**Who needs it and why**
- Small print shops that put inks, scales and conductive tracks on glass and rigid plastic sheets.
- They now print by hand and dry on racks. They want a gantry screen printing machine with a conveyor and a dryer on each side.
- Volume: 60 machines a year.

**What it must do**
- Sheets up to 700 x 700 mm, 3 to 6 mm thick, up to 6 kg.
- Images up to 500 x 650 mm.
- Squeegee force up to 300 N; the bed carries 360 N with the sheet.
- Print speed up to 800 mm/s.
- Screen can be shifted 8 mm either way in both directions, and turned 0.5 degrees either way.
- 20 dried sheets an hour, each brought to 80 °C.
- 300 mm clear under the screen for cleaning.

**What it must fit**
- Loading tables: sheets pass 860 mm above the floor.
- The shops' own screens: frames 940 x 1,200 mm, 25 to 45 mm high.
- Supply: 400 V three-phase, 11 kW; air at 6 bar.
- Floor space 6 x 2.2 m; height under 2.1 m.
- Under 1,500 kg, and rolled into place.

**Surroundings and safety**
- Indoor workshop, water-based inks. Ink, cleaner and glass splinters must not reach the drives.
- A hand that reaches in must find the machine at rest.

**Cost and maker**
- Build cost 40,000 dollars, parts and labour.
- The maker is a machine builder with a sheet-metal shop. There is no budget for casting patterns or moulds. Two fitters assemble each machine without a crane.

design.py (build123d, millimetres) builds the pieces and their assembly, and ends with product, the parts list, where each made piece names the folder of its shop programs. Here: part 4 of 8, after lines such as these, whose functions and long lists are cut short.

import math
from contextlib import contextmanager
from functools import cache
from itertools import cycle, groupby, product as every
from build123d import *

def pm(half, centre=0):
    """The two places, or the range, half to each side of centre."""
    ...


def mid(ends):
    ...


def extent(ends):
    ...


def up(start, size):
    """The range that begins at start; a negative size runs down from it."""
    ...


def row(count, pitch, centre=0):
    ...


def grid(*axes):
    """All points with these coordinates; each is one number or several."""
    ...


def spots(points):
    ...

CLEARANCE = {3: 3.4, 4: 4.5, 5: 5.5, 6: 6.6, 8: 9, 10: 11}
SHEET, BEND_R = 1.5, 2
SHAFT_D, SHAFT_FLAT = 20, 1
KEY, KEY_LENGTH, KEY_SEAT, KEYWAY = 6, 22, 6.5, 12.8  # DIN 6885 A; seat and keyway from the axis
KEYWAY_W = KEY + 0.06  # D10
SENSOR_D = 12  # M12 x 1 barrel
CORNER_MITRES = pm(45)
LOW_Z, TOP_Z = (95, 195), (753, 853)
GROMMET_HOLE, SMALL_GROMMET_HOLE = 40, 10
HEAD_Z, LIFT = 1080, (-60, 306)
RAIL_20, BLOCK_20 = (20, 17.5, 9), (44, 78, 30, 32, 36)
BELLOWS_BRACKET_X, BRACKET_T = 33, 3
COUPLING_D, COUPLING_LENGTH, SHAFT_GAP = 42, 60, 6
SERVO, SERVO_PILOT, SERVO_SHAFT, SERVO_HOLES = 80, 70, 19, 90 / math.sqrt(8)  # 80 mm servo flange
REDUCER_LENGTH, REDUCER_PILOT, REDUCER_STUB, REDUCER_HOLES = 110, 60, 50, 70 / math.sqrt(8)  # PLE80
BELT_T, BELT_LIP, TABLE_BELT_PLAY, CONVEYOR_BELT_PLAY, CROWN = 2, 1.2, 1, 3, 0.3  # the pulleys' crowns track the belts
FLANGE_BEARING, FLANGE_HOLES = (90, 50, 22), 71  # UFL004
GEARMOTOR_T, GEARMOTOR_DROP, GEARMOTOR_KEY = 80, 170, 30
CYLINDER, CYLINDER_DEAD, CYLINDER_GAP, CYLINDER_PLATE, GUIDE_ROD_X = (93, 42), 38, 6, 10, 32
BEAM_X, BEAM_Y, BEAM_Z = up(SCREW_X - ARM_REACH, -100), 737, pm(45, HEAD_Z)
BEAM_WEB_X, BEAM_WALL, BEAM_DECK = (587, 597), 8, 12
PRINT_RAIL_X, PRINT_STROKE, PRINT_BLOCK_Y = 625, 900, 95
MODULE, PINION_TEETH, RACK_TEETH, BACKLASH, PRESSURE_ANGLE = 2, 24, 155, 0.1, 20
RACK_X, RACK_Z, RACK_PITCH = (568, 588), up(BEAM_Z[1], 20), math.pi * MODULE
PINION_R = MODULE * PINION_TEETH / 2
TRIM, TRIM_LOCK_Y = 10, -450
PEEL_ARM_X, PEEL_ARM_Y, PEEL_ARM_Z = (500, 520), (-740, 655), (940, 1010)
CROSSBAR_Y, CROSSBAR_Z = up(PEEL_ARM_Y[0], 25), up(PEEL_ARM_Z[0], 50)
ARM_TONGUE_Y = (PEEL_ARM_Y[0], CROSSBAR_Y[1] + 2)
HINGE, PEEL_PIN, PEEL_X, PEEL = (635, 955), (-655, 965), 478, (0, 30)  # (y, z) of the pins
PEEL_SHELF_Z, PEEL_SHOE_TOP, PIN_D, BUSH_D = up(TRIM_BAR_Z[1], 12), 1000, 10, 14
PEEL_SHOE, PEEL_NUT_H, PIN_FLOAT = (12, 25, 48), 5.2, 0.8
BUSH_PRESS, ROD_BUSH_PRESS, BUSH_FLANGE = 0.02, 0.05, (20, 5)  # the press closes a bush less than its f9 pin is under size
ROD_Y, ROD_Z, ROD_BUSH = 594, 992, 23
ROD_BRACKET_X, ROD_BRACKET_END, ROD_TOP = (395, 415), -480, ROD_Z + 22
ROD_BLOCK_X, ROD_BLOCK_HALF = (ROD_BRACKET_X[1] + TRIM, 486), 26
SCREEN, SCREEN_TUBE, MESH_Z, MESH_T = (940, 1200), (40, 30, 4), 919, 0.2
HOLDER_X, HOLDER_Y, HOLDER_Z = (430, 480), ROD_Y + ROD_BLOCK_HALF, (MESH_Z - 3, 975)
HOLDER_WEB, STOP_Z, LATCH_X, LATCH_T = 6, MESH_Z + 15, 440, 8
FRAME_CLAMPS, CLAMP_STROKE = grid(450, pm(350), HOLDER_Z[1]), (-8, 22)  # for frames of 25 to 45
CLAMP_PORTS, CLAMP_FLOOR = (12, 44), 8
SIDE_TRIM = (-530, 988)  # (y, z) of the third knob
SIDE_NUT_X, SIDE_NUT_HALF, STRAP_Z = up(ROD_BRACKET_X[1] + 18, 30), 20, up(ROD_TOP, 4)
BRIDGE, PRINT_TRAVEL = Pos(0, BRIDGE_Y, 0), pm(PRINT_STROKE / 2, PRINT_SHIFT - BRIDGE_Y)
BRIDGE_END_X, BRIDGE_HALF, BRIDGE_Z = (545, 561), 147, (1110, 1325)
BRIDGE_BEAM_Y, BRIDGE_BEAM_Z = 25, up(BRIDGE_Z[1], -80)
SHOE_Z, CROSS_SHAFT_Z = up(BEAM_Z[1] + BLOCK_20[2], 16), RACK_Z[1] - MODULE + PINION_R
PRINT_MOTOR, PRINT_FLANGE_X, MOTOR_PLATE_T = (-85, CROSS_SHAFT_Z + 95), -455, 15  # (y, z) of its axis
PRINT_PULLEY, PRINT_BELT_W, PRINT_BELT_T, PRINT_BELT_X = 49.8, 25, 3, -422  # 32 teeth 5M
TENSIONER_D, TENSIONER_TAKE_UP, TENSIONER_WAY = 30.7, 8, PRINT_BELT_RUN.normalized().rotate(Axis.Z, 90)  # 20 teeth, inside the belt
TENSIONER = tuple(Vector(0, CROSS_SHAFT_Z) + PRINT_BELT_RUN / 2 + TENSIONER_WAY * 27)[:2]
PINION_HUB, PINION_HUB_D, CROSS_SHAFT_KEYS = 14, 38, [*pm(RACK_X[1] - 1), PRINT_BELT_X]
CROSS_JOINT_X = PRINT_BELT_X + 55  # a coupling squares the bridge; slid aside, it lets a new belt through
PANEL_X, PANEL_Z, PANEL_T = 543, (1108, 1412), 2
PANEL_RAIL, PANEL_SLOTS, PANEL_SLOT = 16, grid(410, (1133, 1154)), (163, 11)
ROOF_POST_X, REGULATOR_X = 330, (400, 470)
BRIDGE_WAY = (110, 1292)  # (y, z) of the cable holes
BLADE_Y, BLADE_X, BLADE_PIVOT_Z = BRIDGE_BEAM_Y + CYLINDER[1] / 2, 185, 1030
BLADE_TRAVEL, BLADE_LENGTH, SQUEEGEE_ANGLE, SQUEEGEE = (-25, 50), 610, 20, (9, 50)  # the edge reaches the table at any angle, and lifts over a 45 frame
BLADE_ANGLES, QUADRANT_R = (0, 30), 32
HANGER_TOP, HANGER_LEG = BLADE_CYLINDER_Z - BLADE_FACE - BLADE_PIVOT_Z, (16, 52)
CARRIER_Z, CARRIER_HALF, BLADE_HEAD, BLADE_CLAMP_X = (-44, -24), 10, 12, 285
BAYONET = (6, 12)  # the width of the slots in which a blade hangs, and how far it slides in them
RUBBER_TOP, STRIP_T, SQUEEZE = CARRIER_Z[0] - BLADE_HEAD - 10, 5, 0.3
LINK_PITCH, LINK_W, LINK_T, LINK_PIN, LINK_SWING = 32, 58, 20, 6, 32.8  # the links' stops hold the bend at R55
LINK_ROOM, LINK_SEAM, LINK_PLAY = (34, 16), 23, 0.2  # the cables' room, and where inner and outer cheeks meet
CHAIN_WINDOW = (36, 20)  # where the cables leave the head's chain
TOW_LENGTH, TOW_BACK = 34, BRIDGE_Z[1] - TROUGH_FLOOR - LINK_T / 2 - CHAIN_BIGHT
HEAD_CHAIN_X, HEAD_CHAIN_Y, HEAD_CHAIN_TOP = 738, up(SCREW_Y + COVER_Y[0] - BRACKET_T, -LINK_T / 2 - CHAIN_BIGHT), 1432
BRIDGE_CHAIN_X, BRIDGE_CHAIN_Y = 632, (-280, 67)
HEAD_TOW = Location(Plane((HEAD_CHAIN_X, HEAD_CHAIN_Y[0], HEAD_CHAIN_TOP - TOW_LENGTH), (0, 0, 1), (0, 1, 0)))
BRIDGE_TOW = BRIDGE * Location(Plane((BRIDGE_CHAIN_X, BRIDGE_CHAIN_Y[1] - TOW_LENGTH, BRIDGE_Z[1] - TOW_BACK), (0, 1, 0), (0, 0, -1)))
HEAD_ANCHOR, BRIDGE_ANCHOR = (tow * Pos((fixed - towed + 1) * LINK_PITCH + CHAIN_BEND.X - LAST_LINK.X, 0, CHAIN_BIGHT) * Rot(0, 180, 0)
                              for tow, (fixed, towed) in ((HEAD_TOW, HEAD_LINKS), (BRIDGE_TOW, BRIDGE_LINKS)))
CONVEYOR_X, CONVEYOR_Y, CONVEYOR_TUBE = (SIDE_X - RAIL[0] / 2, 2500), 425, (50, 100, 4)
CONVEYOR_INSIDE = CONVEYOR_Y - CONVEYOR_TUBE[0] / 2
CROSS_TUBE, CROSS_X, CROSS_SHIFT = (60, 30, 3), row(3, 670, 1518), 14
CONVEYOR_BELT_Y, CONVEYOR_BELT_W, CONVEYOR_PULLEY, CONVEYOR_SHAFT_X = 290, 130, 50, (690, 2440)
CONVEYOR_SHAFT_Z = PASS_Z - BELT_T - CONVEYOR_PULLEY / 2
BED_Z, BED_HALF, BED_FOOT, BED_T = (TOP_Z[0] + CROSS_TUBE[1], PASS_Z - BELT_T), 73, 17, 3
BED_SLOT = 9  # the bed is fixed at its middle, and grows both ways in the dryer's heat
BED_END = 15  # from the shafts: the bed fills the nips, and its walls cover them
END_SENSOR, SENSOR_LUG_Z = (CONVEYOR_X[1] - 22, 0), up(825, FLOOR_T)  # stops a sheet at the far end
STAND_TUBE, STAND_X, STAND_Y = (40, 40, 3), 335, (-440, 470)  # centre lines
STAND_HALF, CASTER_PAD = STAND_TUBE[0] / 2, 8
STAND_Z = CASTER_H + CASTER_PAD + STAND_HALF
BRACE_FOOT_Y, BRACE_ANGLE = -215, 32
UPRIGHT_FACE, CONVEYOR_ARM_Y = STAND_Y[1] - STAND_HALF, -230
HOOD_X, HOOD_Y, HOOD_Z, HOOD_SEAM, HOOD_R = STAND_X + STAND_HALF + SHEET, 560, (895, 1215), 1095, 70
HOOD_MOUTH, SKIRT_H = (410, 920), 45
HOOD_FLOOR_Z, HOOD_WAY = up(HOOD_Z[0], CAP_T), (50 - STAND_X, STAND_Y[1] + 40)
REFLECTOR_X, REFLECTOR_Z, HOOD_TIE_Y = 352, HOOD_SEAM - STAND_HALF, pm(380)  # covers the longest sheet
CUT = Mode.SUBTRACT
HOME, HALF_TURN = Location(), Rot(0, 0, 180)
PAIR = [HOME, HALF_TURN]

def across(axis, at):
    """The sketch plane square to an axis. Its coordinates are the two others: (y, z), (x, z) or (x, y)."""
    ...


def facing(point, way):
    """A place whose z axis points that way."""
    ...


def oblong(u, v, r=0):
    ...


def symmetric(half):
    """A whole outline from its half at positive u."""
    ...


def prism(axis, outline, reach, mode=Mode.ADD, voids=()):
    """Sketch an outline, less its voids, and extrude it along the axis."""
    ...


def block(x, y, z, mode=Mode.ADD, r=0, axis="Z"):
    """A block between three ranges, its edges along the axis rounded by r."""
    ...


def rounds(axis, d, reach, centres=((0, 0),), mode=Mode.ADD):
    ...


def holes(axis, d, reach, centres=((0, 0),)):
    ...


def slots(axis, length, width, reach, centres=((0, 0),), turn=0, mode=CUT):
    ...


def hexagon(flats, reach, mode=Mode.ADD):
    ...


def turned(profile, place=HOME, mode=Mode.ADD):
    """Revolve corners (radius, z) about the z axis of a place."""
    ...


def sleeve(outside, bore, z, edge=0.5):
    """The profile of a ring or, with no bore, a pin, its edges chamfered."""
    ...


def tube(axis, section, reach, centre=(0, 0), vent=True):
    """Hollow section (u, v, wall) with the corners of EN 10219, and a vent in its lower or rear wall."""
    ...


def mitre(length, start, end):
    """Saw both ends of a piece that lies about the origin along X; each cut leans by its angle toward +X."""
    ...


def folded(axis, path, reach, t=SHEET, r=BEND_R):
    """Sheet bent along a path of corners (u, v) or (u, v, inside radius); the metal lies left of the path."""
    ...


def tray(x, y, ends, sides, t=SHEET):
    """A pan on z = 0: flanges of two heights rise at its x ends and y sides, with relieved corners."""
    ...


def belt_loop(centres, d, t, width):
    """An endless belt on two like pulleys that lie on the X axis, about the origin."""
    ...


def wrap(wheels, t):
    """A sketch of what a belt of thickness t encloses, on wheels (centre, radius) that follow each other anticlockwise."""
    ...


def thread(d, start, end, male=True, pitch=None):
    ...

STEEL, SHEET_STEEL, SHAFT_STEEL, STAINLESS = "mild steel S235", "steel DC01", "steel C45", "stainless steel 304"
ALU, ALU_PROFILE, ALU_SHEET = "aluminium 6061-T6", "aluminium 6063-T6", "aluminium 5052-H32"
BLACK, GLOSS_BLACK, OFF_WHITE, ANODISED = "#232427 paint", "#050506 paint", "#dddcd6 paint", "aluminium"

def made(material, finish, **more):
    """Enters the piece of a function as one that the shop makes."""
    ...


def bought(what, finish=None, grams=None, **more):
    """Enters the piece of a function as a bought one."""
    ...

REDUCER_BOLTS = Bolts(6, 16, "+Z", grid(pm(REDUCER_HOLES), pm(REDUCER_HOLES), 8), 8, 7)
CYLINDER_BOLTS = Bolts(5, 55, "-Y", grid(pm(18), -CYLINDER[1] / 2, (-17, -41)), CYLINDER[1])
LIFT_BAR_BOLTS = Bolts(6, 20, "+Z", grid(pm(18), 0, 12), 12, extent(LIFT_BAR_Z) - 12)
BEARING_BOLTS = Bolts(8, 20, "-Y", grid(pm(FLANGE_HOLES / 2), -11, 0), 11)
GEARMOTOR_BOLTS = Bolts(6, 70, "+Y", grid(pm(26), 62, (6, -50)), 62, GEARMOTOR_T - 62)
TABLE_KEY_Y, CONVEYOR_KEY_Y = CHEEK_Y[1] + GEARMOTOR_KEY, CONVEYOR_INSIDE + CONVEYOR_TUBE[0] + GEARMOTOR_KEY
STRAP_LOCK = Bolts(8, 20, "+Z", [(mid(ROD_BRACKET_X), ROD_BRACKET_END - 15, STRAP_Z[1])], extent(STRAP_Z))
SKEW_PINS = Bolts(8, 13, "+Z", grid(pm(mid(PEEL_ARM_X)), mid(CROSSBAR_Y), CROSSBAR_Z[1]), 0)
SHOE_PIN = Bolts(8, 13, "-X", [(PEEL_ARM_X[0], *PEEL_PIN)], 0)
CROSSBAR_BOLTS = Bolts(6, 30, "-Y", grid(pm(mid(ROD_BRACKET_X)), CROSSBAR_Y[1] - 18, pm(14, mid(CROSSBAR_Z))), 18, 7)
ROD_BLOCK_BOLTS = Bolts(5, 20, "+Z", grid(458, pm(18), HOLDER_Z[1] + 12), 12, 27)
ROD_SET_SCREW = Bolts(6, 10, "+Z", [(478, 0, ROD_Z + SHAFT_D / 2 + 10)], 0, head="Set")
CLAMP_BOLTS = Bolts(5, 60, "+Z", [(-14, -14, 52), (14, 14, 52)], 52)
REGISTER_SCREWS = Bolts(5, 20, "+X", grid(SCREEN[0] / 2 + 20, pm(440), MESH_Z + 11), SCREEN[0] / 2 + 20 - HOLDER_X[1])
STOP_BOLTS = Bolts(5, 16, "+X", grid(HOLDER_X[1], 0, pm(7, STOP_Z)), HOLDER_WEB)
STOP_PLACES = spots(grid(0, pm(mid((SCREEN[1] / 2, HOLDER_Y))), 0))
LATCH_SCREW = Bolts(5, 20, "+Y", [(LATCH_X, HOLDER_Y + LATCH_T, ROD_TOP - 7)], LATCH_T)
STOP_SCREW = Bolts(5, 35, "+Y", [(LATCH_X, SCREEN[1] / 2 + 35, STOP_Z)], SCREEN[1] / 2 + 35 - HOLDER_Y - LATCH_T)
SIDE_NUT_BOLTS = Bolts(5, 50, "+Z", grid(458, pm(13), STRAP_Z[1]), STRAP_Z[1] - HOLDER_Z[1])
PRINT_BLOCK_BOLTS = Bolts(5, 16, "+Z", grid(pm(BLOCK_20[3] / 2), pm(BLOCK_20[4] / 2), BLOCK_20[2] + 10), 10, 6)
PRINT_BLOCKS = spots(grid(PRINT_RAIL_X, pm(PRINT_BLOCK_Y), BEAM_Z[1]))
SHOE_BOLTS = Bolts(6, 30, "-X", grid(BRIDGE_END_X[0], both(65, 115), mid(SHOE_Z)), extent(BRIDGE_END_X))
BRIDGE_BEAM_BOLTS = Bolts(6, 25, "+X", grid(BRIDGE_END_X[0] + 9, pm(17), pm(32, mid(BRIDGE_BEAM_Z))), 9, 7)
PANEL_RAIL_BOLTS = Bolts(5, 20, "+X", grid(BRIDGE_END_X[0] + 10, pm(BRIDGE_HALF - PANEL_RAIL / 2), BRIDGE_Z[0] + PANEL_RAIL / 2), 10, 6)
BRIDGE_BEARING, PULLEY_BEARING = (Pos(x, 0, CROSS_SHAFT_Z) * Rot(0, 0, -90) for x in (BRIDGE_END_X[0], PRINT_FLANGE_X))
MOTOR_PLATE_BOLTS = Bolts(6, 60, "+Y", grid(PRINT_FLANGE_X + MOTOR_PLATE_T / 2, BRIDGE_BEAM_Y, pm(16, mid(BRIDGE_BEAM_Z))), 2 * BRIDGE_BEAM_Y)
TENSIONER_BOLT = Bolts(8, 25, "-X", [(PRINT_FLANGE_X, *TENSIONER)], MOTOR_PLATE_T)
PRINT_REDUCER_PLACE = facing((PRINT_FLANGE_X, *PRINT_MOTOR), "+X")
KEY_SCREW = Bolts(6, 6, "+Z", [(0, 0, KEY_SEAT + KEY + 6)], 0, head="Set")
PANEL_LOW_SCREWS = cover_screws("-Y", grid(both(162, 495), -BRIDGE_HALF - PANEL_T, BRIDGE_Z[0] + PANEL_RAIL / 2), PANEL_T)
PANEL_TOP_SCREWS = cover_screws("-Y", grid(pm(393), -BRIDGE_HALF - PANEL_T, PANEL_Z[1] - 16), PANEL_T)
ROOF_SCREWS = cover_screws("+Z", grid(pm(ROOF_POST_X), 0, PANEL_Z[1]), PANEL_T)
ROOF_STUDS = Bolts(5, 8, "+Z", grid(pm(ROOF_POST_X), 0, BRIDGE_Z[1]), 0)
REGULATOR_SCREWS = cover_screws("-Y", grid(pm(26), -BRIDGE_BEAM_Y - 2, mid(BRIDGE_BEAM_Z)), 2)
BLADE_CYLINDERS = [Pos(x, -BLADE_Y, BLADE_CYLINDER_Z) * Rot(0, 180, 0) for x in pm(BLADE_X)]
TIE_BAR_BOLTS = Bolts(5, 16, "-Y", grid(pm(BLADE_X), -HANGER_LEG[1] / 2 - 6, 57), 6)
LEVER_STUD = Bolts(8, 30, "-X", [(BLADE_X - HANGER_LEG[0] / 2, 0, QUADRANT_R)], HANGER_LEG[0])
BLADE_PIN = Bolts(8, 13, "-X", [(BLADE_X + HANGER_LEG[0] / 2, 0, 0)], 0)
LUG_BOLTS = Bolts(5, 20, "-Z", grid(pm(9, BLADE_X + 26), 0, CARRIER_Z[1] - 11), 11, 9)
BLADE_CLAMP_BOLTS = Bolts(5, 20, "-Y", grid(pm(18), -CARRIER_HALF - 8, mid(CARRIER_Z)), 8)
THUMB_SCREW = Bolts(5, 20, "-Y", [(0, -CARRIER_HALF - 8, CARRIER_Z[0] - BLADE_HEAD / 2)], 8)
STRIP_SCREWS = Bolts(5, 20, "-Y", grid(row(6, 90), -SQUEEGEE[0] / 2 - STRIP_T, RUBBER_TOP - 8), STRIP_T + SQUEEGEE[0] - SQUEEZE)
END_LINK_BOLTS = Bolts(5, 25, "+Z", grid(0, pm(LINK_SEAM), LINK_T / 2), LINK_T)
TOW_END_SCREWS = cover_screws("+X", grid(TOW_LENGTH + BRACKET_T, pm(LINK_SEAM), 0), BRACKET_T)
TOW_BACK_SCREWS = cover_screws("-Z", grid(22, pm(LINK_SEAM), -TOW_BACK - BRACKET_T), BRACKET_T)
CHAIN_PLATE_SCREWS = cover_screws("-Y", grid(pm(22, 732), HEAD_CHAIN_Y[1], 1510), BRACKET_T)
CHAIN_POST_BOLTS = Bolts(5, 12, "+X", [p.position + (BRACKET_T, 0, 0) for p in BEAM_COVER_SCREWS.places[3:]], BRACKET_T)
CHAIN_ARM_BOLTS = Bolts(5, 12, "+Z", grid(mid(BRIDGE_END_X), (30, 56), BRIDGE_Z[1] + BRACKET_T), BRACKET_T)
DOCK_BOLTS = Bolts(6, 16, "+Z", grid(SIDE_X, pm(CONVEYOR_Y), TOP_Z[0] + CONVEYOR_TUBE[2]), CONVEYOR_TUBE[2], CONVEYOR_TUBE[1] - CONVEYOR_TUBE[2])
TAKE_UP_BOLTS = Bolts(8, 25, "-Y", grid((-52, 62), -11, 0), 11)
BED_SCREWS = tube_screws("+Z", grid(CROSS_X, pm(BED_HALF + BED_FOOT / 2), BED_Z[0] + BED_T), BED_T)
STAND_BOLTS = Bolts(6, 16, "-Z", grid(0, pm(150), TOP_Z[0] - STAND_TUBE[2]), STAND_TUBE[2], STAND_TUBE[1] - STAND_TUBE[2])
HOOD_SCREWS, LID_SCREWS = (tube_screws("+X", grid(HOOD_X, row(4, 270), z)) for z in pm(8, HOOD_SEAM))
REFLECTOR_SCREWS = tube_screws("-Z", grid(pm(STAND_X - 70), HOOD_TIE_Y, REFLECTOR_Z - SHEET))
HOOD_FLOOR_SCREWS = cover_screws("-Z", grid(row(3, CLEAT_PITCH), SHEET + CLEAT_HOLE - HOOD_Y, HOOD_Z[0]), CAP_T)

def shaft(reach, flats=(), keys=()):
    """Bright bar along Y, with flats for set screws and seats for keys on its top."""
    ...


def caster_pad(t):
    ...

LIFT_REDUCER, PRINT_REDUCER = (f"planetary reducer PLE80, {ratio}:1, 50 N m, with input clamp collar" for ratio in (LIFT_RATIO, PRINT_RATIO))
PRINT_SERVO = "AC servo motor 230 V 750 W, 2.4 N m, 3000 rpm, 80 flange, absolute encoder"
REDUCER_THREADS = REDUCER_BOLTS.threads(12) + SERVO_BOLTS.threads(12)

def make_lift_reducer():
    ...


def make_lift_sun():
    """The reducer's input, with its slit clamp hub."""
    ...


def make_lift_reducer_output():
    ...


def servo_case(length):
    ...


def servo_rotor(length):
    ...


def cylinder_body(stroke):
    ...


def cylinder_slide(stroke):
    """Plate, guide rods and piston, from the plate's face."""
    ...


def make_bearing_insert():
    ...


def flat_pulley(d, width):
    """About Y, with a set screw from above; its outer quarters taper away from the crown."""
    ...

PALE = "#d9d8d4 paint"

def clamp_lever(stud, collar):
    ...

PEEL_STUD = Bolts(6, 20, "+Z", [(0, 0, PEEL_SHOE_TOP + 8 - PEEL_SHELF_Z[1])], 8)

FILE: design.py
@made(STEEL, "zinc steel")
def make_peel_shoe():
    """The arm's pin lies in its slot, on the actuator's axis."""
    x, y = pm(PEEL_SHOE[0] / 2), pm(PEEL_SHOE[1] / 2)
    with BuildPart() as part:
        block(x, y, up(PEEL_SHOE_TOP - PEEL_SHELF_Z[1], -PEEL_SHOE[2]))
        slots("X", PIN_D + 4, PIN_D + 0.05, x, [(0, PEEL_PIN[1] - PEEL_SHELF_Z[1])])
        PEEL_STUD.tap()
    return part.part


@bought("ISO4032 M6")
def make_shoe_nut():
    with BuildPart() as part:
        hexagon(10, (0, PEEL_NUT_H))
        holes("Z", PEEL_STUD.d, (0, PEEL_NUT_H))
    return part.part


@made(ALU, ANODISED)
def make_peel_arm():
    """Its tongue pivots on the crossbar; the holder rods rest in its slots, and swing in them as the screen is skewed."""
    x = pm(extent(PEEL_ARM_X) / 2)
    with BuildPart() as part:
        block(x, PEEL_ARM_Y, PEEL_ARM_Z)
        block(x, ARM_TONGUE_Y, CROSSBAR_Z, CUT)
        holes("X", BUSH_D, x, [HINGE])
        holes("Z", BUSH_D, PEEL_ARM_Z, [(0, mid(CROSSBAR_Y))])
        slots("X", SHAFT_D + 3, SHAFT_D + 0.1, x, grid(pm(ROD_Y), ROD_Z))
        SHOE_PIN.tap(extent(x), at=Pos(mid(PEEL_ARM_X), 0, 0))
    return part.part


@made(ALU, ANODISED)
def make_crossbar():
    with BuildPart() as part:
        block(pm(BEAM_X[0] - 2), CROSSBAR_Y, CROSSBAR_Z)
        CROSSBAR_BOLTS.clear()
        SKEW_PINS.tap()
    return part.part


@made(ALU, ANODISED)
def make_rod_bracket():
    """Holds the front rod parallel to the crossbar; the right one also bears the side trim's screw and lock."""
    x, own, front, over = pm(extent(ROD_BRACKET_X) / 2), Pos(mid(ROD_BRACKET_X), 0, 0), CROSSBAR_Y[1], HOLDER_Z[1] - 9
    with BuildPart() as part:
        prism("X", [(front, CROSSBAR_Z[0]), (front + 75, CROSSBAR_Z[0], 8), (front + 100, over, 10), (ROD_BRACKET_END, over, 4), (ROD_BRACKET_END, ROD_TOP, 4),
                    (front + 70, ROD_TOP, 20), (front, CROSSBAR_Z[1])], x)
        holes("X", ROD_BUSH, x, [(-ROD_Y, ROD_Z)])
        holes("X", PIN_D + 0.2, x, [SIDE_TRIM, PEEL_PIN])  # the second lets a driver through to the peel pin
        CROSSBAR_BOLTS.tap(at=own)
        STRAP_LOCK.tap(at=own)
    return part.part

def flanged_bush(bore):
    r, length, (flange, t) = (BUSH_D + BUSH_PRESS) / 2, extent(PEEL_ARM_X), BUSH_FLANGE
    turned([(bore, -length), (r - 0.5, -length), (r, 1 - length), (r, 0), (flange / 2, 0), (flange / 2, t), (bore, t)])


@made("phosphor bronze", "bronze")
def make_hinge_bush():
    with BuildPart() as part:
        flanged_bush(PIN_D / 2)
    return part.part


@made("phosphor bronze", "bronze")
def make_slotted_bush():
    """The crossbar's left pin floats in it, so that a skewed crossbar doesn't draw the arms together."""
    with BuildPart() as part:
        flanged_bush(0)
        slots("Z", PIN_D + PIN_FLOAT, PIN_D, (-extent(PEEL_ARM_X), BUSH_FLANGE[1]))
    return part.part


@bought("steel-backed PTFE plain bearing 20 x 23 x 20", "tin", 15, material="steel")
def make_rod_bush():
    with BuildPart() as part:
        turned(sleeve(ROD_BUSH + ROD_BUSH_PRESS, SHAFT_D + 0.1, pm(extent(PEEL_ARM_X) / 2), 0.4))
    return part.part


@made(SHAFT_STEEL, "chrome")
def make_holder_rod():
    return shaft(pm(PEEL_ARM_X[1] + TRIM + 3))


@made(ALU, ANODISED)
def make_rod_block():
    """Sets a frame holder to the screen's width on its rod; locked by a set screw, and not listed as a joint"""
    with BuildPart() as part:
        block(ROD_BLOCK_X, pm(ROD_BLOCK_HALF), (HOLDER_Z[1], ROD_TOP), r=3)
        holes("X", SHAFT_D, ROD_BLOCK_X, [(0, ROD_Z)])
        holes("Z", ROD_SET_SCREW.d, (ROD_Z, ROD_TOP), [(ROD_SET_SCREW.places[0].position.X, 0)])
        ROD_BLOCK_BOLTS.clear()
        for face in (HOME, Pos(2 * LATCH_X, 0, 0) * HALF_TURN):
            LATCH_SCREW.tap(at=Pos(0, ROD_Y, 0) * face)
    return part.part


@made(ALU_PROFILE, ANODISED)
def make_frame_holder():
    (inner, outer), (low, top), wall = HOLDER_X, HOLDER_Z, 8
    with BuildPart() as part:
        prism("Y", [(inner + 22, low, 0.5), (outer, low, 1), (outer, top, 1), (inner, top, 1), (inner, top - wall, 1), (outer - HOLDER_WEB, top - wall, 1),
                    (outer - HOLDER_WEB, MESH_Z + MESH_T, 1), (inner + 22, MESH_Z + MESH_T, 0.5)], pm(HOLDER_Y))
        holes("Z", 22, up(top, -wall), [p[:2] for p in FRAME_CLAMPS])
        REGISTER_SCREWS.tap(wall)
        for place in STOP_PLACES:
            STOP_BOLTS.clear(at=place)
        for place in spots(FRAME_CLAMPS):
            CLAMP_BOLTS.tap(wall, at=place.inverse())
        for bolts, y in ((ROD_BLOCK_BOLTS, ROD_Y), (ROD_BLOCK_BOLTS, -ROD_Y), (SIDE_NUT_BOLTS, SIDE_TRIM[0])):
            bolts.tap(wall, at=Pos(0, -y, 0))
    return part.part


@made(ALU, ANODISED)
def make_screen_stop():
    """The screen is pushed in from behind against two of these."""
    width = HOLDER_Y - SCREEN[1] / 2
    with BuildPart() as part:
        block(up(HOLDER_X[1] - HOLDER_WEB, -width), pm(width / 2), pm(13, STOP_Z))
        STOP_BOLTS.tap()
    return part.part


@made(ALU, ANODISED)
def make_screen_latch():
    """Swung down behind the screen, whose frame its screw then presses on the stops; not listed as a joint"""
    own = Pos(LATCH_X, 0, 0)
    with BuildPart() as part:
        block(pm(10), up(HOLDER_Y, LATCH_T), (STOP_Z - 9, ROD_TOP + 1))
        LATCH_SCREW.clear(at=own)
        STOP_SCREW.tap(LATCH_T, at=own)
    return part.part


def thumb_screw(length):
    with BuildPart() as part:
        turned([(0, -length), (2.5, -length), (2.5, 0), (5, 0), (5, 5), (8, 5), (8, 13, 1.5), (0, 13)])
    return part.part


@bought("stainless knurled thumb screw M5 x 35", "steel", 18, material="stainless steel 303", threads=[thread(5, (0, 0, 0), (0, 0, -STOP_SCREW.length))])
def make_stop_screw():
    return thumb_screw(STOP_SCREW.length)


@made("phosphor bronze", "bronze", threads=[thread(10, *grid(SIDE_NUT_X, 0, SIDE_TRIM[1]), male=False)])
def make_side_trim_nut():
    with BuildPart() as part:
        block(SIDE_NUT_X, pm(SIDE_NUT_HALF), (HOLDER_Z[1], ROD_TOP))
        holes("X", 10, SIDE_NUT_X, [(0, SIDE_TRIM[1])])
        SIDE_NUT_BOLTS.clear()
    return part.part


@made(STAINLESS, "brushed stainless steel")
def make_lock_strap():
    """Reaches from the side trim's nut over the rod bracket, where a lever clamps it."""
    x, y, _ = STRAP_LOCK.places[0].position
    with BuildPart() as part:
        block((x - TRIM - 12, SIDE_NUT_X[1] + 3), (SIDE_TRIM[0] - SIDE_NUT_HALF, ROD_BRACKET_END), STRAP_Z, r=4)
        slots("Z", PIN_D + 2 * TRIM, CLEARANCE[STRAP_LOCK.d], STRAP_Z, [(x, y)])
        SIDE_NUT_BOLTS.clear(at=Pos(0, -SIDE_TRIM[0], 0))
    return part.part


FRAME_CLAMP = "compact air cylinder, 25 bore x 30 stroke, 6 bar, with clamp pad and check valve"
FRAME_TOP = MESH_Z + MESH_T + SCREEN_TUBE[1]


@bought(FRAME_CLAMP, "aluminium", 170, material="aluminium")
def make_clamp_cylinder():
    with BuildPart() as part:
        block(pm(20), pm(20), (0, CLAMP_BOLTS.grip), r=4)
        holes("Z", 12.1, (0, CLAMP_FLOOR))
        holes("Z", 25.1, up(CLAMP_FLOOR, 10 + extent(CLAMP_STROKE)))
        holes("Y", 4.2, (0, 20), grid(0, CLAMP_PORTS))
        CLAMP_BOLTS.clear()
    return part.part


@bought(FRAME_CLAMP, "steel", 70, material="steel")
def make_clamp_piston():
    pad = FRAME_TOP - HOLDER_Z[1]
    with BuildPart() as part:
        rounds("Z", 20, up(pad, 3))
        rounds("Z", 12, (pad, 20))
        rounds("Z", 25, up(CLAMP_FLOOR - CLAMP_STROKE[0], 10))
    return part.part


def screen_bar(outside):
    length = outside - SCREEN_TUBE[0]
    with BuildPart() as part:
        tube("X", SCREEN_TUBE, pm(outside / 2 + 1), vent=False)
        holes("Z", 3.4, (0, SCREEN_TUBE[1]))  # weld vent
        mitre(length, *CORNER_MITRES)
    return part.part


@made(ALU_PROFILE, ANODISED)
def make_screen_end_bar():
    return screen_bar(SCREEN[0])


@made(ALU_PROFILE, ANODISED)
def make_screen_side_bar():
    return screen_bar(SCREEN[1])


@made("fabric", "clear")
def make_screen_mesh():
    """Polyester, stretched to 19 N/cm and glued."""
    with BuildPart() as part:
        block(*(pm((size - SCREEN_TUBE[0]) / 2) for size in SCREEN), (0, MESH_T), r=5)
    return part.part


# ---------------------------------------------------------------- bridge
@made(ALU_PROFILE, ANODISED)
def make_bridge_beam():
    y, (low, top), wall = BRIDGE_BEAM_Y - BEAM_WALL, BRIDGE_BEAM_Z, BEAM_WALL
    cell = symmetric([(y - 10, low + wall, 2), (y, low + wall + 10, 2), (y, top - wall - 10, 2), (y - 10, top - wall, 2)])
    with BuildPart() as part:
        prism("X", oblong(pm(BRIDGE_BEAM_Y), BRIDGE_BEAM_Z, 1), pm(BRIDGE_END_X[0]), voids=[cell])
        MOTOR_PLATE_BOLTS.clear()
        ROOF_STUDS.tap(wall)
        for x in REGULATOR_X:
            REGULATOR_SCREWS.tap(wall, at=Pos(-x, 0, 0))
        for turn in PAIR:
            BRIDGE_BEAM_BOLTS.tap(at=turn)
            for place in BLADE_CYLINDERS:
                CYLINDER_BOLTS.tap(wall, at=(turn * place).inverse())
    return part.part


def bridge_end():
    with BuildPart() as part:
        block(BRIDGE_END_X, pm(BRIDGE_HALF), BRIDGE_Z, r=4, axis="X")
        holes("X", SHAFT_D + 4, BRIDGE_END_X, [(0, CROSS_SHAFT_Z)])
        for bolts in (SHOE_BOLTS, BRIDGE_BEAM_BOLTS, PANEL_RAIL_BOLTS):
            bolts.clear()
        BEARING_BOLTS.tap(extent(BRIDGE_END_X), at=BRIDGE_BEARING.inverse())
    return part.part


@made(ALU, ANODISED)
def make_chain_end_plate():
    with BuildPart() as part:
        add(bridge_end())
        holes("X", GROMMET_HOLE, BRIDGE_END_X, [BRIDGE_WAY])
        CHAIN_ARM_BOLTS.tap()
    return part.part


@made(ALU, ANODISED)
def make_motor_end_plate():
    y, z = -PRINT_MOTOR[0], PRINT_MOTOR[1]
    with BuildPart() as part:
        add(bridge_end())
        block(BRIDGE_END_X, pm(SERVO / 2 + 1.5, y), pm(SERVO / 2 + 1.5, z), CUT, r=6.5, axis="X")
        holes("X", GROMMET_HOLE, BRIDGE_END_X, [(-BRIDGE_WAY[0], BRIDGE_WAY[1])])
    return part.part


@made(ALU, ANODISED)
def make_bridge_shoe():
    """Stands on two blocks, and is cut out round the pinion."""
    inner, outer, end = BRIDGE_END_X[1], PRINT_RAIL_X + 25, PRINT_BLOCK_Y + BLOCK_20[1] / 2 - 2
    notch, deep = PINION_R + 8, RACK_X[1] + PINION_HUB + 4
    with BuildPart() as part:
        prism("Z", [(inner, -end), (outer, -end, 5), (outer, end, 5), (inner, end), (inner, notch), (deep, notch, 7), (deep, -notch, 7), (inner, -notch)], SHOE_Z)
        SHOE_BOLTS.tap()
        for place in PRINT_BLOCKS:
            PRINT_BLOCK_BOLTS.clear(at=place.inverse())
    return part.part


@made(SHAFT_STEEL, "blackened steel")
def make_cross_shaft():
    return shaft((CROSS_JOINT_X + SHAFT_GAP / 2, RACK_X[1] + PINION_HUB), keys=CROSS_SHAFT_KEYS[1:2])


@made(SHAFT_STEEL, "blackened steel")
def make_pulley_shaft():
    return shaft((-RACK_X[1] - PINION_HUB, CROSS_JOINT_X - SHAFT_GAP / 2), keys=CROSS_SHAFT_KEYS[::2])


@bought("parallel key DIN 6885 A 6 x 6 x 22", "steel", 6, material="steel")
def make_key():
    with BuildPart() as part:
        slots("Z", KEY_LENGTH, KEY, up(KEY_SEAT, KEY), turn=90, mode=Mode.ADD)
    return part.part


@made(SHAFT_STEEL, "blackened steel")
def make_pinion():
    alpha, width = math.radians(PRESSURE_ANGLE), extent(RACK_X)
    base, root, tip = PINION_R * math.cos(alpha), PINION_R - 1.25 * MODULE, PINION_R + MODULE

    def flank(r, side):
        roll = math.acos(min(base / r, 1))
        a = (RACK_PITCH / 2 - BACKLASH) / (2 * PINION_R) + math.tan(alpha) - alpha - math.tan(roll) + roll
        return (r * math.cos(a), side * r * math.sin(a))

    with BuildPart() as part:
        with BuildSketch():
            with BuildLine():
                for side in (-1, 1):
                    Line(flank(root - 1, side), flank(base, side))
                    Spline(*(flank(base + (tip - base) * (k / 4) ** 1.5, side) for k in range(5)))
                ThreePointArc(flank(tip, -1), (tip, 0), flank(tip, 1))
                Line(flank(root - 1, -1), flank(root - 1, 1))
            one = make_face(mode=Mode.PRIVATE)
            Circle(root)
            with PolarLocations(0, PINION_TEETH):
                add(one)
        extrude(amount=width)
        rounds("Z", PINION_HUB_D, up(width, PINION_HUB))
        holes("Z", SHAFT_D, (0, width + PINION_HUB))
        block((0, KEYWAY), pm(KEYWAY_W / 2), (0, width + PINION_HUB), CUT)
        holes("X", KEY_SCREW.d, (0, tip), [(0, width + PINION_HUB / 2 - 1)])
    return part.part


@made(ALU, ANODISED)
def make_motor_plate():
    x, (y, z) = up(PRINT_FLANGE_X, MOTOR_PLATE_T), PRINT_MOTOR
    ear, (low, high) = FLANGE_BEARING[0] / 2 + 3, pm(FLANGE_BEARING[1] / 2 + 3, CROSS_SHAFT_Z)
    with BuildPart() as part:
        prism("X", [(y - 42, z - 42, 8), (-ear, low, 8), (ear, low, 8), (ear, high, 8), (-BRIDGE_BEAM_Y, z - 42, 10), (-BRIDGE_BEAM_Y, BRIDGE_Z[1] - 5), (y - 42, BRIDGE_Z[1] - 5, 8)], x)
        holes("X", SHAFT_D + 4, x, [(0, CROSS_SHAFT_Z)])
        BEARING_BOLTS.tap(MOTOR_PLATE_T, at=PULLEY_BEARING.inverse())
        holes("X", REDUCER_PILOT, up(x[0], 4.5), [PRINT_MOTOR])
        holes("X", SHAFT_D + 4, x, [PRINT_MOTOR])
        slots("X", CLEARANCE[8] + TENSIONER_TAKE_UP, CLEARANCE[8], x, [TENSIONER], turn=math.degrees(math.atan2(TENSIONER_WAY.Y, TENSIONER_WAY.X)))
        REDUCER_BOLTS.clear(at=PRINT_REDUCER_PLACE.inverse())
        MOTOR_PLATE_BOLTS.tap()
    return part.part


@bought(PRINT_REDUCER, "aluminium", 1500, material="steel", threads=REDUCER_THREADS)
def make_print_reducer():
    return make_lift_reducer()


@bought(PRINT_REDUCER, "steel", 250, material="steel")
def make_print_sun():
    return make_lift_sun()


@bought(PRINT_REDUCER, "steel", 450, material="steel")
def make_print_reducer_output():
    with BuildPart() as part:
        add(make_lift_reducer_output())
        slots("X", KEY_LENGTH, KEY, (-SHAFT_D, -KEY_SEAT), [(0, PRINT_BELT_X - PRINT_FLANGE_X)], turn=90)
    return part.part


@bought(PRINT_SERVO, "black paint", 2000, material="aluminium")
def make_print_motor():
    return servo_case(125)


@bought(PRINT_SERVO, "steel", 700, material="steel")
def make_print_rotor():
    return servo_rotor(125)


@bought("timing pulley HTD 5M, 32 teeth, for 25 mm belt, 20 mm bore with keyway", "aluminium", 140, material="aluminium", threads=[thread(6, (0, 0, 24), (0, 0, KEYWAY), male=False)])
def make_print_pulley():
    half = PRINT_BELT_W / 2 + 1
    with BuildPart() as part:  # teeth left out
        rounds("Y", PRINT_PULLEY, pm(half + 1.5))
        for y in (up(half, 1.5), up(-half, -1.5)):
            rounds("Y", PRINT_PULLEY + 6, y)
        holes("Y", SHAFT_D, pm(half + 2))
        block(pm(KEYWAY_W / 2), pm(half + 2), (0, KEYWAY), CUT)
        holes("Z", KEY_SCREW.d, (0, PRINT_PULLEY))
    return part.part


BELT_TENSIONER = "idler pulley HTD 5M, 20 teeth, for 25 mm belt, with ball bearings on an M8 stud"
TENSIONER_X = pm(PRINT_BELT_W / 2 + 1, PRINT_BELT_X)


@bought(BELT_TENSIONER, "aluminium", 50, material="aluminium")
def make_belt_tensioner():
    with BuildPart() as part:  # teeth left out
        rounds("X", TENSIONER_D, TENSIONER_X, [TENSIONER])
        holes("X", 15.1, TENSIONER_X, [TENSIONER])
    return part.part


@bought(BELT_TENSIONER, "steel", 50, material="steel", threads=TENSIONER_BOLT.threads(14))
def make_tensioner_stud():
    face = PRINT_FLANGE_X + MOTOR_PLATE_T
    with BuildPart() as part:
        rounds("X", 15, (face, TENSIONER_X[1] + 1), [TENSIONER])
        for collar in ((face, TENSIONER_X[0] - 0.1), up(TENSIONER_X[1] + 0.1, 2)):
            rounds("X", 22, collar, [TENSIONER])
        TENSIONER_BOLT.tap(14)
    return part.part


@bought("timing belt HTD 420-5M-25, 5 mm pitch, 25 wide, high-power grade (HP or CXP)", "black rubber", 40, material="rubber")
def make_print_belt():
    wheels = [((0, CROSS_SHAFT_Z), PRINT_PULLEY / 2), (PRINT_MOTOR, PRINT_PULLEY / 2), (TENSIONER, TENSIONER_D / 2)]
    outside, inside = (wrap(wheels, t) for t in (PRINT_BELT_T, 0))
    with BuildPart() as part:
        with BuildSketch(across("X", PRINT_BELT_X)):
            add(outside)
            add(inside, mode=CUT)
        extrude(amount=PRINT_BELT_W / 2, both=True)
    return part.part


@made(ALU, ANODISED)
def make_panel_rail():
    own = Pos(0, -BRIDGE_HALF + PANEL_RAIL / 2, BRIDGE_Z[0] + PANEL_RAIL / 2)
    with BuildPart() as part:
        block(pm(BRIDGE_END_X[0]), pm(PANEL_RAIL / 2), pm(PANEL_RAIL / 2))
        PANEL_LOW_SCREWS.tap(PANEL_RAIL, at=own)
        for turn in PAIR:
            PANEL_RAIL_BOLTS.tap(at=own * turn)
    return part.part


@made(ALU_SHEET, GLOSS_BLACK)
def make_bridge_panel():
    y = up(-BRIDGE_HALF, -PANEL_T)
    with BuildPart() as part:
        block(pm(PANEL_X), y, PANEL_Z, r=8, axis="Y")
        slots("Y", *PANEL_SLOT, y, PANEL_SLOTS)
        PANEL_LOW_SCREWS.clear()
        PANEL_TOP_SCREWS.clear()
    return part.part


ROOF_PLACE = facing((0, 0, PANEL_Z[1]), "-Z")


@made(ALU_SHEET, GLOSS_BLACK)
def make_bridge_roof():
    with BuildPart() as part:
        tray(pm(PANEL_X), pm(BRIDGE_HALF), PANEL_Z[1] - BRIDGE_Z[1] - 2, 28, PANEL_T)
        slots("Z", 180, 90, (0, PANEL_T), grid(pm(BLADE_X), 0), turn=90)  # hand holes over the depth stops
        slots("Z", 160, 90, (0, PANEL_T), [(mid(REGULATOR_X), BRIDGE_BEAM_Y + 35)])  # and over the regulators
        ROOF_SCREWS.clear(at=ROOF_PLACE)
        for turn in PAIR:
            PANEL_TOP_SCREWS.clinch(PANEL_T, at=turn * ROOF_PLACE)
    return part.part


ROOF_POST_H = PANEL_Z[1] - PANEL_T - BRIDGE_Z[1]


@bought("hexagon spacer M5 x 85, male and female", "nickel", 35, material="brass",
        threads=[thread(5, (0, 0, 0), (0, 0, -ROOF_STUDS.length)), thread(5, (0, 0, ROOF_POST_H), (0, 0, ROOF_POST_H - 12), male=False)])
def make_roof_post():
    with BuildPart() as part:
        hexagon(8, (0, ROOF_POST_H))
        rounds("Z", 5, (-ROOF_STUDS.length, 0))
        holes("Z", 5, up(ROOF_POST_H, -12))
    return part.part


@bought("precision air regulator 0.5 to 6 bar, with reverse-flow valve, gauge and bracket", "#d5d3cc plastic", 190, material="zinc")
def make_blade_regulator():
    y, z = -BRIDGE_BEAM_Y, mid(BRIDGE_BEAM_Z)
    with BuildPart() as part:
        block(pm(32), up(y, -2), pm(12, z))
        block(pm(18), up(y, -40), pm(22, z), r=4)
        rounds("Z", 26, up(z + 22, 34), [(0, y - 21)])
        rounds("Y", 30, up(y - 40, -14), [(0, z)])
        REGULATOR_SCREWS.clear()
    return part.part


# ---------------------------------------------------------------- blades
BLADE_CYLINDER = "guided air cylinder, 25 bore x 75 stroke, 6 bar, with micrometer stop, flow valves and reed switches"


@bought(BLADE_CYLINDER, "aluminium", 1100, material="aluminium")
def make_blade_cylinder():
    back = -CYLINDER_DEAD - extent(BLADE_TRAVEL)
    with BuildPart() as part:
        add(cylinder_body(extent(BLADE_TRAVEL)))
        turned([(0, back), (6, back), (6, back - 12), (9, back - 16), (9, back - 40, 1), (0, back - 40)])
    return part.part


@bought(BLADE_CYLINDER, "steel", 650, material="steel", threads=LIFT_BAR_BOLTS.threads(CYLINDER_PLATE))
def make_blade_cylinder_slide():
    return cylinder_slide(extent(BLADE_TRAVEL))


@made(ALU, ANODISED)
def make_blade_hanger():
    leg, under, y = HANGER_LEG[0] / 2, HANGER_TOP - LIFT_BAR_BOLTS.grip, pm(HANGER_LEG[1] / 2)
    slot = CLEARANCE[LEVER_STUD.d]
    play = math.degrees((slot - LEVER_STUD.d) / (2 * QUADRANT_R))
    with BuildPart() as part:
        prism("Y", symmetric([(leg, -14, 2), (leg, under, 4.5), (26, under, 2), (26, HANGER_TOP)]), y)
        LIFT_BAR_BOLTS.bore(CLEARANCE[6], 0, LIFT_BAR_BOLTS.grip, at=facing((0, 0, HANGER_TOP), "-Z"))
        holes("X", PIN_D + 0.1, pm(leg))
        with BuildSketch(Plane.YZ):
            with BuildLine(mode=Mode.PRIVATE):
                quadrant = CenterArc((0, 0), QUADRANT_R, 90 - BLADE_ANGLES[1] + play, extent(BLADE_ANGLES) - 2 * play)
            SlotArc(quadrant, slot)
        extrude(amount=leg, both=True, mode=CUT)
        TIE_BAR_BOLTS.tap(at=Pos(BLADE_X, 0, 0))
    return part.part


@made(ALU, ANODISED)
def make_tie_bar():
    with BuildPart() as part:
        block(pm(BLADE_X + 15), up(-HANGER_LEG[1] / 2, -TIE_BAR_BOLTS.grip), pm(12.5, TIE_BAR_BOLTS.places[0].position.Z))
        TIE_BAR_BOLTS.clear()
    return part.part


@made(ALU, ANODISED)
def make_pivot_lug():
    with BuildPart() as part:
        prism("X", symmetric([(CARRIER_HALF, CARRIER_Z[1]), (CARRIER_HALF, QUADRANT_R + 12, 8)]), up(BLADE_X + HANGER_LEG[0] / 2, 36))
        BLADE_PIN.tap()
        LEVER_STUD.tap()
        LUG_BOLTS.tap()
    return part.part


@bought("adjustable clamp lever M8 x 30", "black plastic", 60, material="zinc", threads=[thread(8, (0, 0, 0), (0, 0, -LEVER_STUD.length))])
def make_clamp_lever():
    return clamp_lever(LEVER_STUD, 15)


@made(ALU, ANODISED)
def make_blade_carrier():
    with BuildPart() as part:
        block(pm(BLADE_CLAMP_X + 35), pm(CARRIER_HALF), CARRIER_Z)
        for turn in PAIR:
            LUG_BOLTS.clear(at=turn)
        for x in pm(BLADE_CLAMP_X):
            BLADE_CLAMP_BOLTS.tap(2 * CARRIER_HALF, at=Pos(x, 0, 0))
    return part.part


@made(ALU, ANODISED)
def make_blade_clamp():
    """A blade is lifted in by its two thumb screws and slid along; with the screws slack it still hangs."""
    (w, slide), low, r = BAYONET, CARRIER_Z[0] - BLADE_HEAD - 3, 2.6
    (near, far), (ledge, roof) = pm(w / 2, slide), pm(w / 2, THUMB_SCREW.places[0].position.Z)
    with BuildPart() as part:
        prism("Y", [(-30, low, 4), (near, low, 1), (near, ledge, 1), (-w / 2, ledge, r), (-w / 2, roof, r), (far, roof, r), (far, low, 1), (30, low, 4), (30, 22, 4), (-30, 22, 4)],
              up(-CARRIER_HALF, -THUMB_SCREW.grip))
        BLADE_CLAMP_BOLTS.clear()
    return part.part


@bought("knurled thumb screw M5 x 20", "black plastic", 7, material="steel", threads=[thread(5, (0, 0, 0), (0, 0, -THUMB_SCREW.length))])
def make_thumb_screw():
    return thumb_screw(THUMB_SCREW.length)


@made(ALU_PROFILE, ANODISED)
def make_squeegee_holder():
    top, neck, jaw, face = CARRIER_Z[0], CARRIER_Z[0] - BLADE_HEAD, RUBBER_TOP - 22, SQUEEGEE[0] / 2
    with BuildPart() as part:
        prism("X", [(-CARRIER_HALF, top, 0.5), (-CARRIER_HALF, neck, 0.5), (-face, neck), (-face, RUBBER_TOP), (face - SQUEEZE, RUBBER_TOP), (face - SQUEEZE, jaw, 0.5),
                    (CARRIER_HALF, jaw, 2), (CARRIER_HALF, top, 0.5)], pm(BLADE_LENGTH / 2))
        STRIP_SCREWS.tap(CARRIER_HALF)
        for x in pm(BLADE_CLAMP_X):
            THUMB_SCREW.tap(at=Pos(x, 0, 0))
    return part.part


@made(ALU, ANODISED)
def make_squeegee_strip():
    with BuildPart() as part:
        block(pm(BLADE_LENGTH / 2), up(-SQUEEGEE[0] / 2, -STRIP_T), up(RUBBER_TOP + 9.5, -30))
        STRIP_SCREWS.clear()
    return part.part


@made("TPU", "#d8cfb4 rubber")
def make_squeegee():
    with BuildPart() as part:
        block(pm(BLADE_LENGTH / 2), pm(SQUEEGEE[0] / 2), up(RUBBER_TOP, -SQUEEGEE[1]))
        STRIP_SCREWS.bore(CLEARANCE[STRIP_SCREWS.d], 0, STRIP_SCREWS.length)
    return part.part


@made(ALU_PROFILE, ANODISED)
def make_flood_blade():
    """A scoop whose edge lies under the bridge's middle, so that it floods all that the squeegee prints."""
    top, neck, edge = CARRIER_Z[0], CARRIER_Z[0] - BLADE_HEAD, MESH_Z + 0.5 - BLADE_PIVOT_Z
    with BuildPart() as part:
        prism("X", [(-CARRIER_HALF, top, 0.5), (-CARRIER_HALF, neck, 0.5), (-2, neck - 4, 3), (-2, edge + 44, 4), (42, edge, 0.5), (45, edge + 2.5, 0.5), (2, edge + 45.5, 2),
                    (2, neck - 4, 3), (CARRIER_HALF, neck, 0.5), (CARRIER_HALF, top, 0.5)], pm(BLADE_LENGTH / 2 + 10))
        for x in pm(BLADE_CLAMP_X):
            THUMB_SCREW.tap(at=Pos(x, 0, 0))
    return part.part

# ---------------------------------------------------------------- drag chains
DRAG_CHAIN = "plastic drag chain 16 x 34 inside, 32 pitch, R55, with end link and tow bracket"


def link_cheeks(x, y):
    """Two plates from the middle of a link, rounded about its hinge at x."""
    for reach in (sorted(side * v for v in y) for side in (-1, 1)):
        block(sorted((x, LINK_PITCH / 2)), reach, pm(LINK_T / 2))
        rounds("Y", LINK_T, reach, [(x, 0)])


@bought(DRAG_CHAIN, "#262628 plastic", 18, material="PA6")
def make_chain_link():
    middle, clear, (w, h) = LINK_PITCH / 2, LINK_T / 2 + LINK_PLAY, (size / 2 for size in LINK_ROOM)
    with BuildPart() as part:
        block((clear, LINK_PITCH - clear), pm(LINK_W / 2), pm(LINK_T / 2))
        block(pm(middle - 1, middle), pm(w - LINK_PLAY), (-LINK_T / 2, -h))
        block(pm(middle - 5, middle), pm(w - LINK_PLAY), (h, LINK_T / 2))
        block((0, LINK_PITCH), pm(w), pm(h), CUT)
        link_cheeks(0, (LINK_SEAM, LINK_W / 2))
        link_cheeks(LINK_PITCH, (w, LINK_SEAM - LINK_PLAY))
        holes("Y", LINK_PIN + LINK_PLAY, pm(LINK_W))
        for y in ((-LINK_W / 2, -w), (w, LINK_W / 2)):
            rounds("Y", LINK_PIN, y, [(LINK_PITCH, 0)])
    return part.part


@bought(DRAG_CHAIN, "#262628 plastic", 23, material="PA6")
def make_chain_end_link():
    with BuildPart() as part:
        add(make_chain_link())
        prism("X", oblong(pm(LINK_W / 2), pm(LINK_T / 2)), (-LINK_T / 2, LINK_PITCH / 2), voids=[oblong(*(pm(size / 2) for size in LINK_ROOM))])
        END_LINK_BOLTS.clear()
    return part.part


@bought(DRAG_CHAIN, "#262628 plastic", 30, material="PA6", threads=TOW_END_SCREWS.threads(9) + TOW_BACK_SCREWS.threads(9))
def make_chain_tow_bracket():
    """Its threads are brass inserts."""
    clear, z = LINK_T / 2 + 1, (-TOW_BACK, LINK_T / 2 + 2)
    with BuildPart() as part:
        block((clear, TOW_LENGTH), pm(LINK_W / 2), z, r=1.5, axis="Y")
        link_cheeks(0, (LINK_SEAM, LINK_W / 2))
        block((0, TOW_LENGTH), pm(LINK_ROOM[0] / 2), (z[0] + 3, z[1]), CUT)
        holes("Y", LINK_PIN + 2 * LINK_PLAY, pm(LINK_W))
        TOW_END_SCREWS.tap(9)
        TOW_BACK_SCREWS.tap(9)
    return part.part


@made(STEEL, "zinc steel")
def make_chain_plate():
    with BuildPart() as part:
        block((695, 771), up(HEAD_CHAIN_Y[1], BRACKET_T), (HEAD_CHAIN_TOP - 2, 1526), r=3, axis="Y")
        CHAIN_PLATE_SCREWS.clear()
        END_LINK_BOLTS.tap(BRACKET_T, at=HEAD_ANCHOR.inverse())
    return part.part


@made(STEEL, "zinc steel")
def make_chain_post():
    x, y = BEAM_X[1] + SHEET + BRACKET_T, HEAD_CHAIN_Y[0]
    with BuildPart() as part:
        folded("Y", [(x, HEAD_Z + 5), (x, HEAD_CHAIN_TOP), (HEAD_CHAIN_X + 35, HEAD_CHAIN_TOP)], (y - 29, y + 41), BRACKET_T, BRACKET_T)
        block(pm(CHAIN_WINDOW[0] / 2, HEAD_CHAIN_X), pm(CHAIN_WINDOW[1] / 2, y), up(HEAD_CHAIN_TOP, BRACKET_T), CUT, r=3)
        CHAIN_POST_BOLTS.clear()
        TOW_END_SCREWS.clear(at=HEAD_TOW.inverse())
    return part.part


@bought("oblong rubber cable grommet for a 36 x 20 hole", "black rubber", 2, material="rubber")
def make_chain_grommet():
    x, y = (pm(size / 2) for size in CHAIN_WINDOW)
    with BuildPart() as part:
        block(x, y, (-BRACKET_T, 0), r=3)
        block(x, pm(y[1] + 3), (0, 2), r=3)
        block(pm(LINK_ROOM[0] / 2), pm(LINK_ROOM[1] / 2), (-BRACKET_T, 2), CUT, r=2)
    return part.part


@made(STEEL, PALE)
def make_chain_arm():
    """Tows the bridge's drag chain, and covers its upper run."""
    inner, (near, far), (front, back) = BRIDGE_END_X[0] + 1, pm(LINK_W / 2 + 1, BRIDGE_CHAIN_X), BRIDGE_CHAIN_Y
    with BuildPart() as part:
        prism("Z", [(inner, 0, 3), (near, 0, 10), (near, front, 3), (far, front, 3), (far, back, 3), (inner, back, 3)], up(BRIDGE_Z[1], BRACKET_T))
        CHAIN_ARM_BOLTS.clear()
        TOW_BACK_SCREWS.clear(at=BRIDGE_TOW.inverse() * BRIDGE)
    return part.part


# ---------------------------------------------------------------- conveyors
def conveyor_side(side):
    flip = Rot(0 if side > 0 else 180, 0, 0)
    tail, nose = (Pos(x, side * CONVEYOR_INSIDE, CONVEYOR_SHAFT_Z) * flip for x in CONVEYOR_SHAFT_X)
    with BuildPart() as part:
        tube("X", CONVEYOR_TUBE, CONVEYOR_X, (side * CONVEYOR_Y, mid(TOP_Z)), vent=False)
        DOCK_BOLTS.clear()
        TAKE_UP_BOLTS.rivet(CONVEYOR_TUBE[2], at=tail.inverse())
        BEARING_BOLTS.rivet(CONVEYOR_TUBE[2], at=nose.inverse())
        if side > 0:
            holes("Y", SHAFT_D + 2, pm(CONVEYOR_TUBE[0], CONVEYOR_Y), grid(CONVEYOR_SHAFT_X, CONVEYOR_SHAFT_Z))
            GEARMOTOR_BOLTS.rivet(CONVEYOR_TUBE[2], at=(nose * Pos(0, CONVEYOR_TUBE[0], 0)).inverse())
    return part.part


@made(STEEL, BLACK)
def make_conveyor_drive_side():
    return conveyor_side(1)


@made(STEEL, BLACK)
def make_conveyor_plain_side():
    return conveyor_side(-1)


@made(STEEL, BLACK)
def make_conveyor_cross_tube():
    with BuildPart() as part:
        tube("Y", CROSS_TUBE, pm(CONVEYOR_INSIDE), (0, TOP_Z[0] + CROSS_TUBE[1] / 2), vent=False)
        for y in pm(CONVEYOR_BELT_Y):
            BED_SCREWS.rivet(CROSS_TUBE[2], at=Pos(CROSS_X[0], y, 0))
        for x in pm(CROSS_SHIFT):
            STAND_BOLTS.rivet(CROSS_TUBE[2], at=Pos(x, 0, 0))
    return part.part


@made(STEEL, BLACK)
def make_conveyor_end_plate():
    with BuildPart() as part:
        block(up(CONVEYOR_X[1], BRACKET_T), pm(CONVEYOR_Y + CONVEYOR_TUBE[0] / 2), TOP_Z, r=2 * CONVEYOR_TUBE[2], axis="X")
    return part.part


@made(STEEL, BLACK)
def make_sensor_lug():
    with BuildPart() as part:
        prism("Z", [(END_SENSOR[0] - 14, -14, 4), (CONVEYOR_X[1], -14), (CONVEYOR_X[1], 14), (END_SENSOR[0] - 14, 14, 4)], SENSOR_LUG_Z)
        holes("Z", SENSOR_D, SENSOR_LUG_Z, [END_SENSOR])
    return part.part


@made(ALU_PROFILE, ANODISED)
def make_belt_bed():
    """A ribbed top-hat profile: the belt slides on it, and returns inside."""
    (low, top), out, t, lane = BED_Z, BED_HALF, BED_T, CONVEYOR_BELT_W / 2 + CONVEYOR_BELT_PLAY
    ribs = [p for z in row(2, 24, mid(BED_Z)) for p in ((out, z - 3), (out + 2, z - 2), (out + 2, z + 2), (out, z + 3))]
    outside = [(out + BED_FOOT, low), (out + BED_FOOT, low + t), (out, low + t, 1), *ribs, (out, top + BELT_LIP), (lane, top + BELT_LIP), (lane, top)]
    inside = [(t - out, low), (t - out, top - t, 1)]
    with BuildPart() as part:
        prism("X", symmetric(outside) + symmetric(inside), (CONVEYOR_SHAFT_X[0] + BED_END, CONVEYOR_SHAFT_X[1] - BED_END))
        BED_SCREWS.clear()
        slots("Z", BED_SLOT, CLEARANCE[BED_SCREWS.d], up(low, t), grid((CROSS_X[0], CROSS_X[-1]), pm(out + BED_FOOT / 2)))
    return part.part


TAKE_UP = "take-up bearing unit, 20 mm, sealed, in its frame with tension screw and concentric clamp collar"


@bought(TAKE_UP, "zinc", 330, material="zinc")
def make_take_up_bearing():
    with BuildPart() as part:
        block((-62, 72), (-TAKE_UP_BOLTS.grip, 0), pm(20), r=5, axis="Y")
        block(pm(24), (-17, 0), pm(24), r=3, axis="Y")
        rounds("X", 8, (24, 50), [(-13, 0)])
        block((40, 48), (-20, 0), pm(8))
        holes("Y", 28.1, (-FLANGE_BEARING[2], 0))
        holes("Y", 36.1, (-12.05, -4.95))
        TAKE_UP_BOLTS.clear()
    return part.part


@bought(TAKE_UP, "steel", 70, material="steel")
def make_take_up_insert():
    return make_bearing_insert()


@made(ALU, ANODISED)
def make_conveyor_pulley():
    return flat_pulley(CONVEYOR_PULLEY, CONVEYOR_BELT_W + 6)


@made(SHAFT_STEEL, "blackened steel")
def make_conveyor_drive_shaft():
    return shaft((2 - CONVEYOR_INSIDE, CONVEYOR_INSIDE + CONVEYOR_TUBE[0] + GEARMOTOR_T), pm(CONVEYOR_BELT_Y), [CONVEYOR_KEY_Y])


@made(SHAFT_STEEL, "blackened steel")
def make_conveyor_idler_shaft():
    return shaft(pm(CONVEYOR_INSIDE - 2), pm(CONVEYOR_BELT_Y))


@bought("silicone-faced aramid conveyor belt 130 x 2, to 180 C, spliced endless in place", "#3f9a70 rubber", 1100, material="silicone")
def make_conveyor_belt():
    with BuildPart() as part:
        belt_loop(extent(CONVEYOR_SHAFT_X), CONVEYOR_PULLEY, BELT_T, CONVEYOR_BELT_W)
    return part.part


# ---------------------------------------------------------------- dryers
def mitred_tube(length, start, end):
    with BuildPart() as part:
        tube("X", STAND_TUBE, pm(length / 2 + STAND_TUBE[0]))
        mitre(length, start, end)
    return part.part


@made(STEEL, BLACK)
def make_stand_end():
    return mitred_tube(2 * STAND_X, *CORNER_MITRES)


@made(STEEL, BLACK)
def make_stand_side():
    return mitred_tube(extent(STAND_Y), *CORNER_MITRES)


BRACE_LENGTH = (UPRIGHT_FACE - BRACE_FOOT_Y) / math.cos(math.radians(BRACE_ANGLE))


@made(STEEL, BLACK)
def make_stand_brace():
    return mitred_tube(BRACE_LENGTH, BRACE_ANGLE - 90, BRACE_ANGLE)


@made(STEEL, BLACK)
def make_stand_upright():
    with BuildPart() as part:
        tube("Z", STAND_TUBE, (STAND_Z + STAND_HALF, REFLECTOR_Z))
    return part.part


@made(STEEL, BLACK)
def make_caster_pad():
    return caster_pad(CASTER_PAD)


@made(STEEL, BLACK)
def make_conveyor_arm():
    with BuildPart() as part:
        tube("Y", STAND_TUBE, (CONVEYOR_ARM_Y, UPRIGHT_FACE), (0, TOP_Z[0] - STAND_HALF), vent=False)
        STAND_BOLTS.clear()
    return part.part


@made(STEEL, BLACK)
def make_hood_arm():
    with BuildPart() as part:
        tube("Y", STAND_TUBE, pm(HOOD_Y - 10), (STAND_X, HOOD_SEAM), vent=False)
        for screws in (HOOD_SCREWS, LID_SCREWS):
            screws.rivet(STAND_TUBE[2])
    return part.part


@made(STEEL, BLACK)
def make_hood_tie():
    with BuildPart() as part:
        tube("X", STAND_TUBE, pm(STAND_X - STAND_HALF), (0, HOOD_SEAM), vent=False)
        REFLECTOR_SCREWS.rivet(STAND_TUBE[2], at=Pos(0, HOOD_TIE_Y[0], 0))
    return part.part


@made(SHEET_STEEL, BLACK)
def make_hood_wall():
    """One end and one side of the lower casing; two are welded into a box."""
    with BuildPart() as part:
        folded("Z", [(SHEET - HOOD_X, -HOOD_Y), (HOOD_X, -HOOD_Y), (HOOD_X, HOOD_Y)], (HOOD_Z[0], HOOD_SEAM - 1.5))
        block(pm(5, HOOD_X), pm(HOOD_MOUTH[0]), (HOOD_Z[0] - 10, HOOD_MOUTH[1]), CUT, r=5, axis="X")
        HOOD_SCREWS.clear()
    return part.part


@made(SHEET_STEEL, BLACK)
def make_hood_skirt():
    with BuildPart() as part:
        block(pm(HOOD_X - 4), up(-HOOD_Y, -SHEET), up(HOOD_Z[0], SKIRT_H), r=2, axis="Y")
    return part.part


def hood_floor(side, half):
    """Closes the hood's underside beside the conveyor, where a hand could reach the tubes and their leads"""
    block(pm(half), sorted((side * HOOD_MOUTH[0], side * (HOOD_Y - SHEET - 1))), HOOD_FLOOR_Z, r=3)
    HOOD_FLOOR_SCREWS.clear(at=PAIR[side > 0])
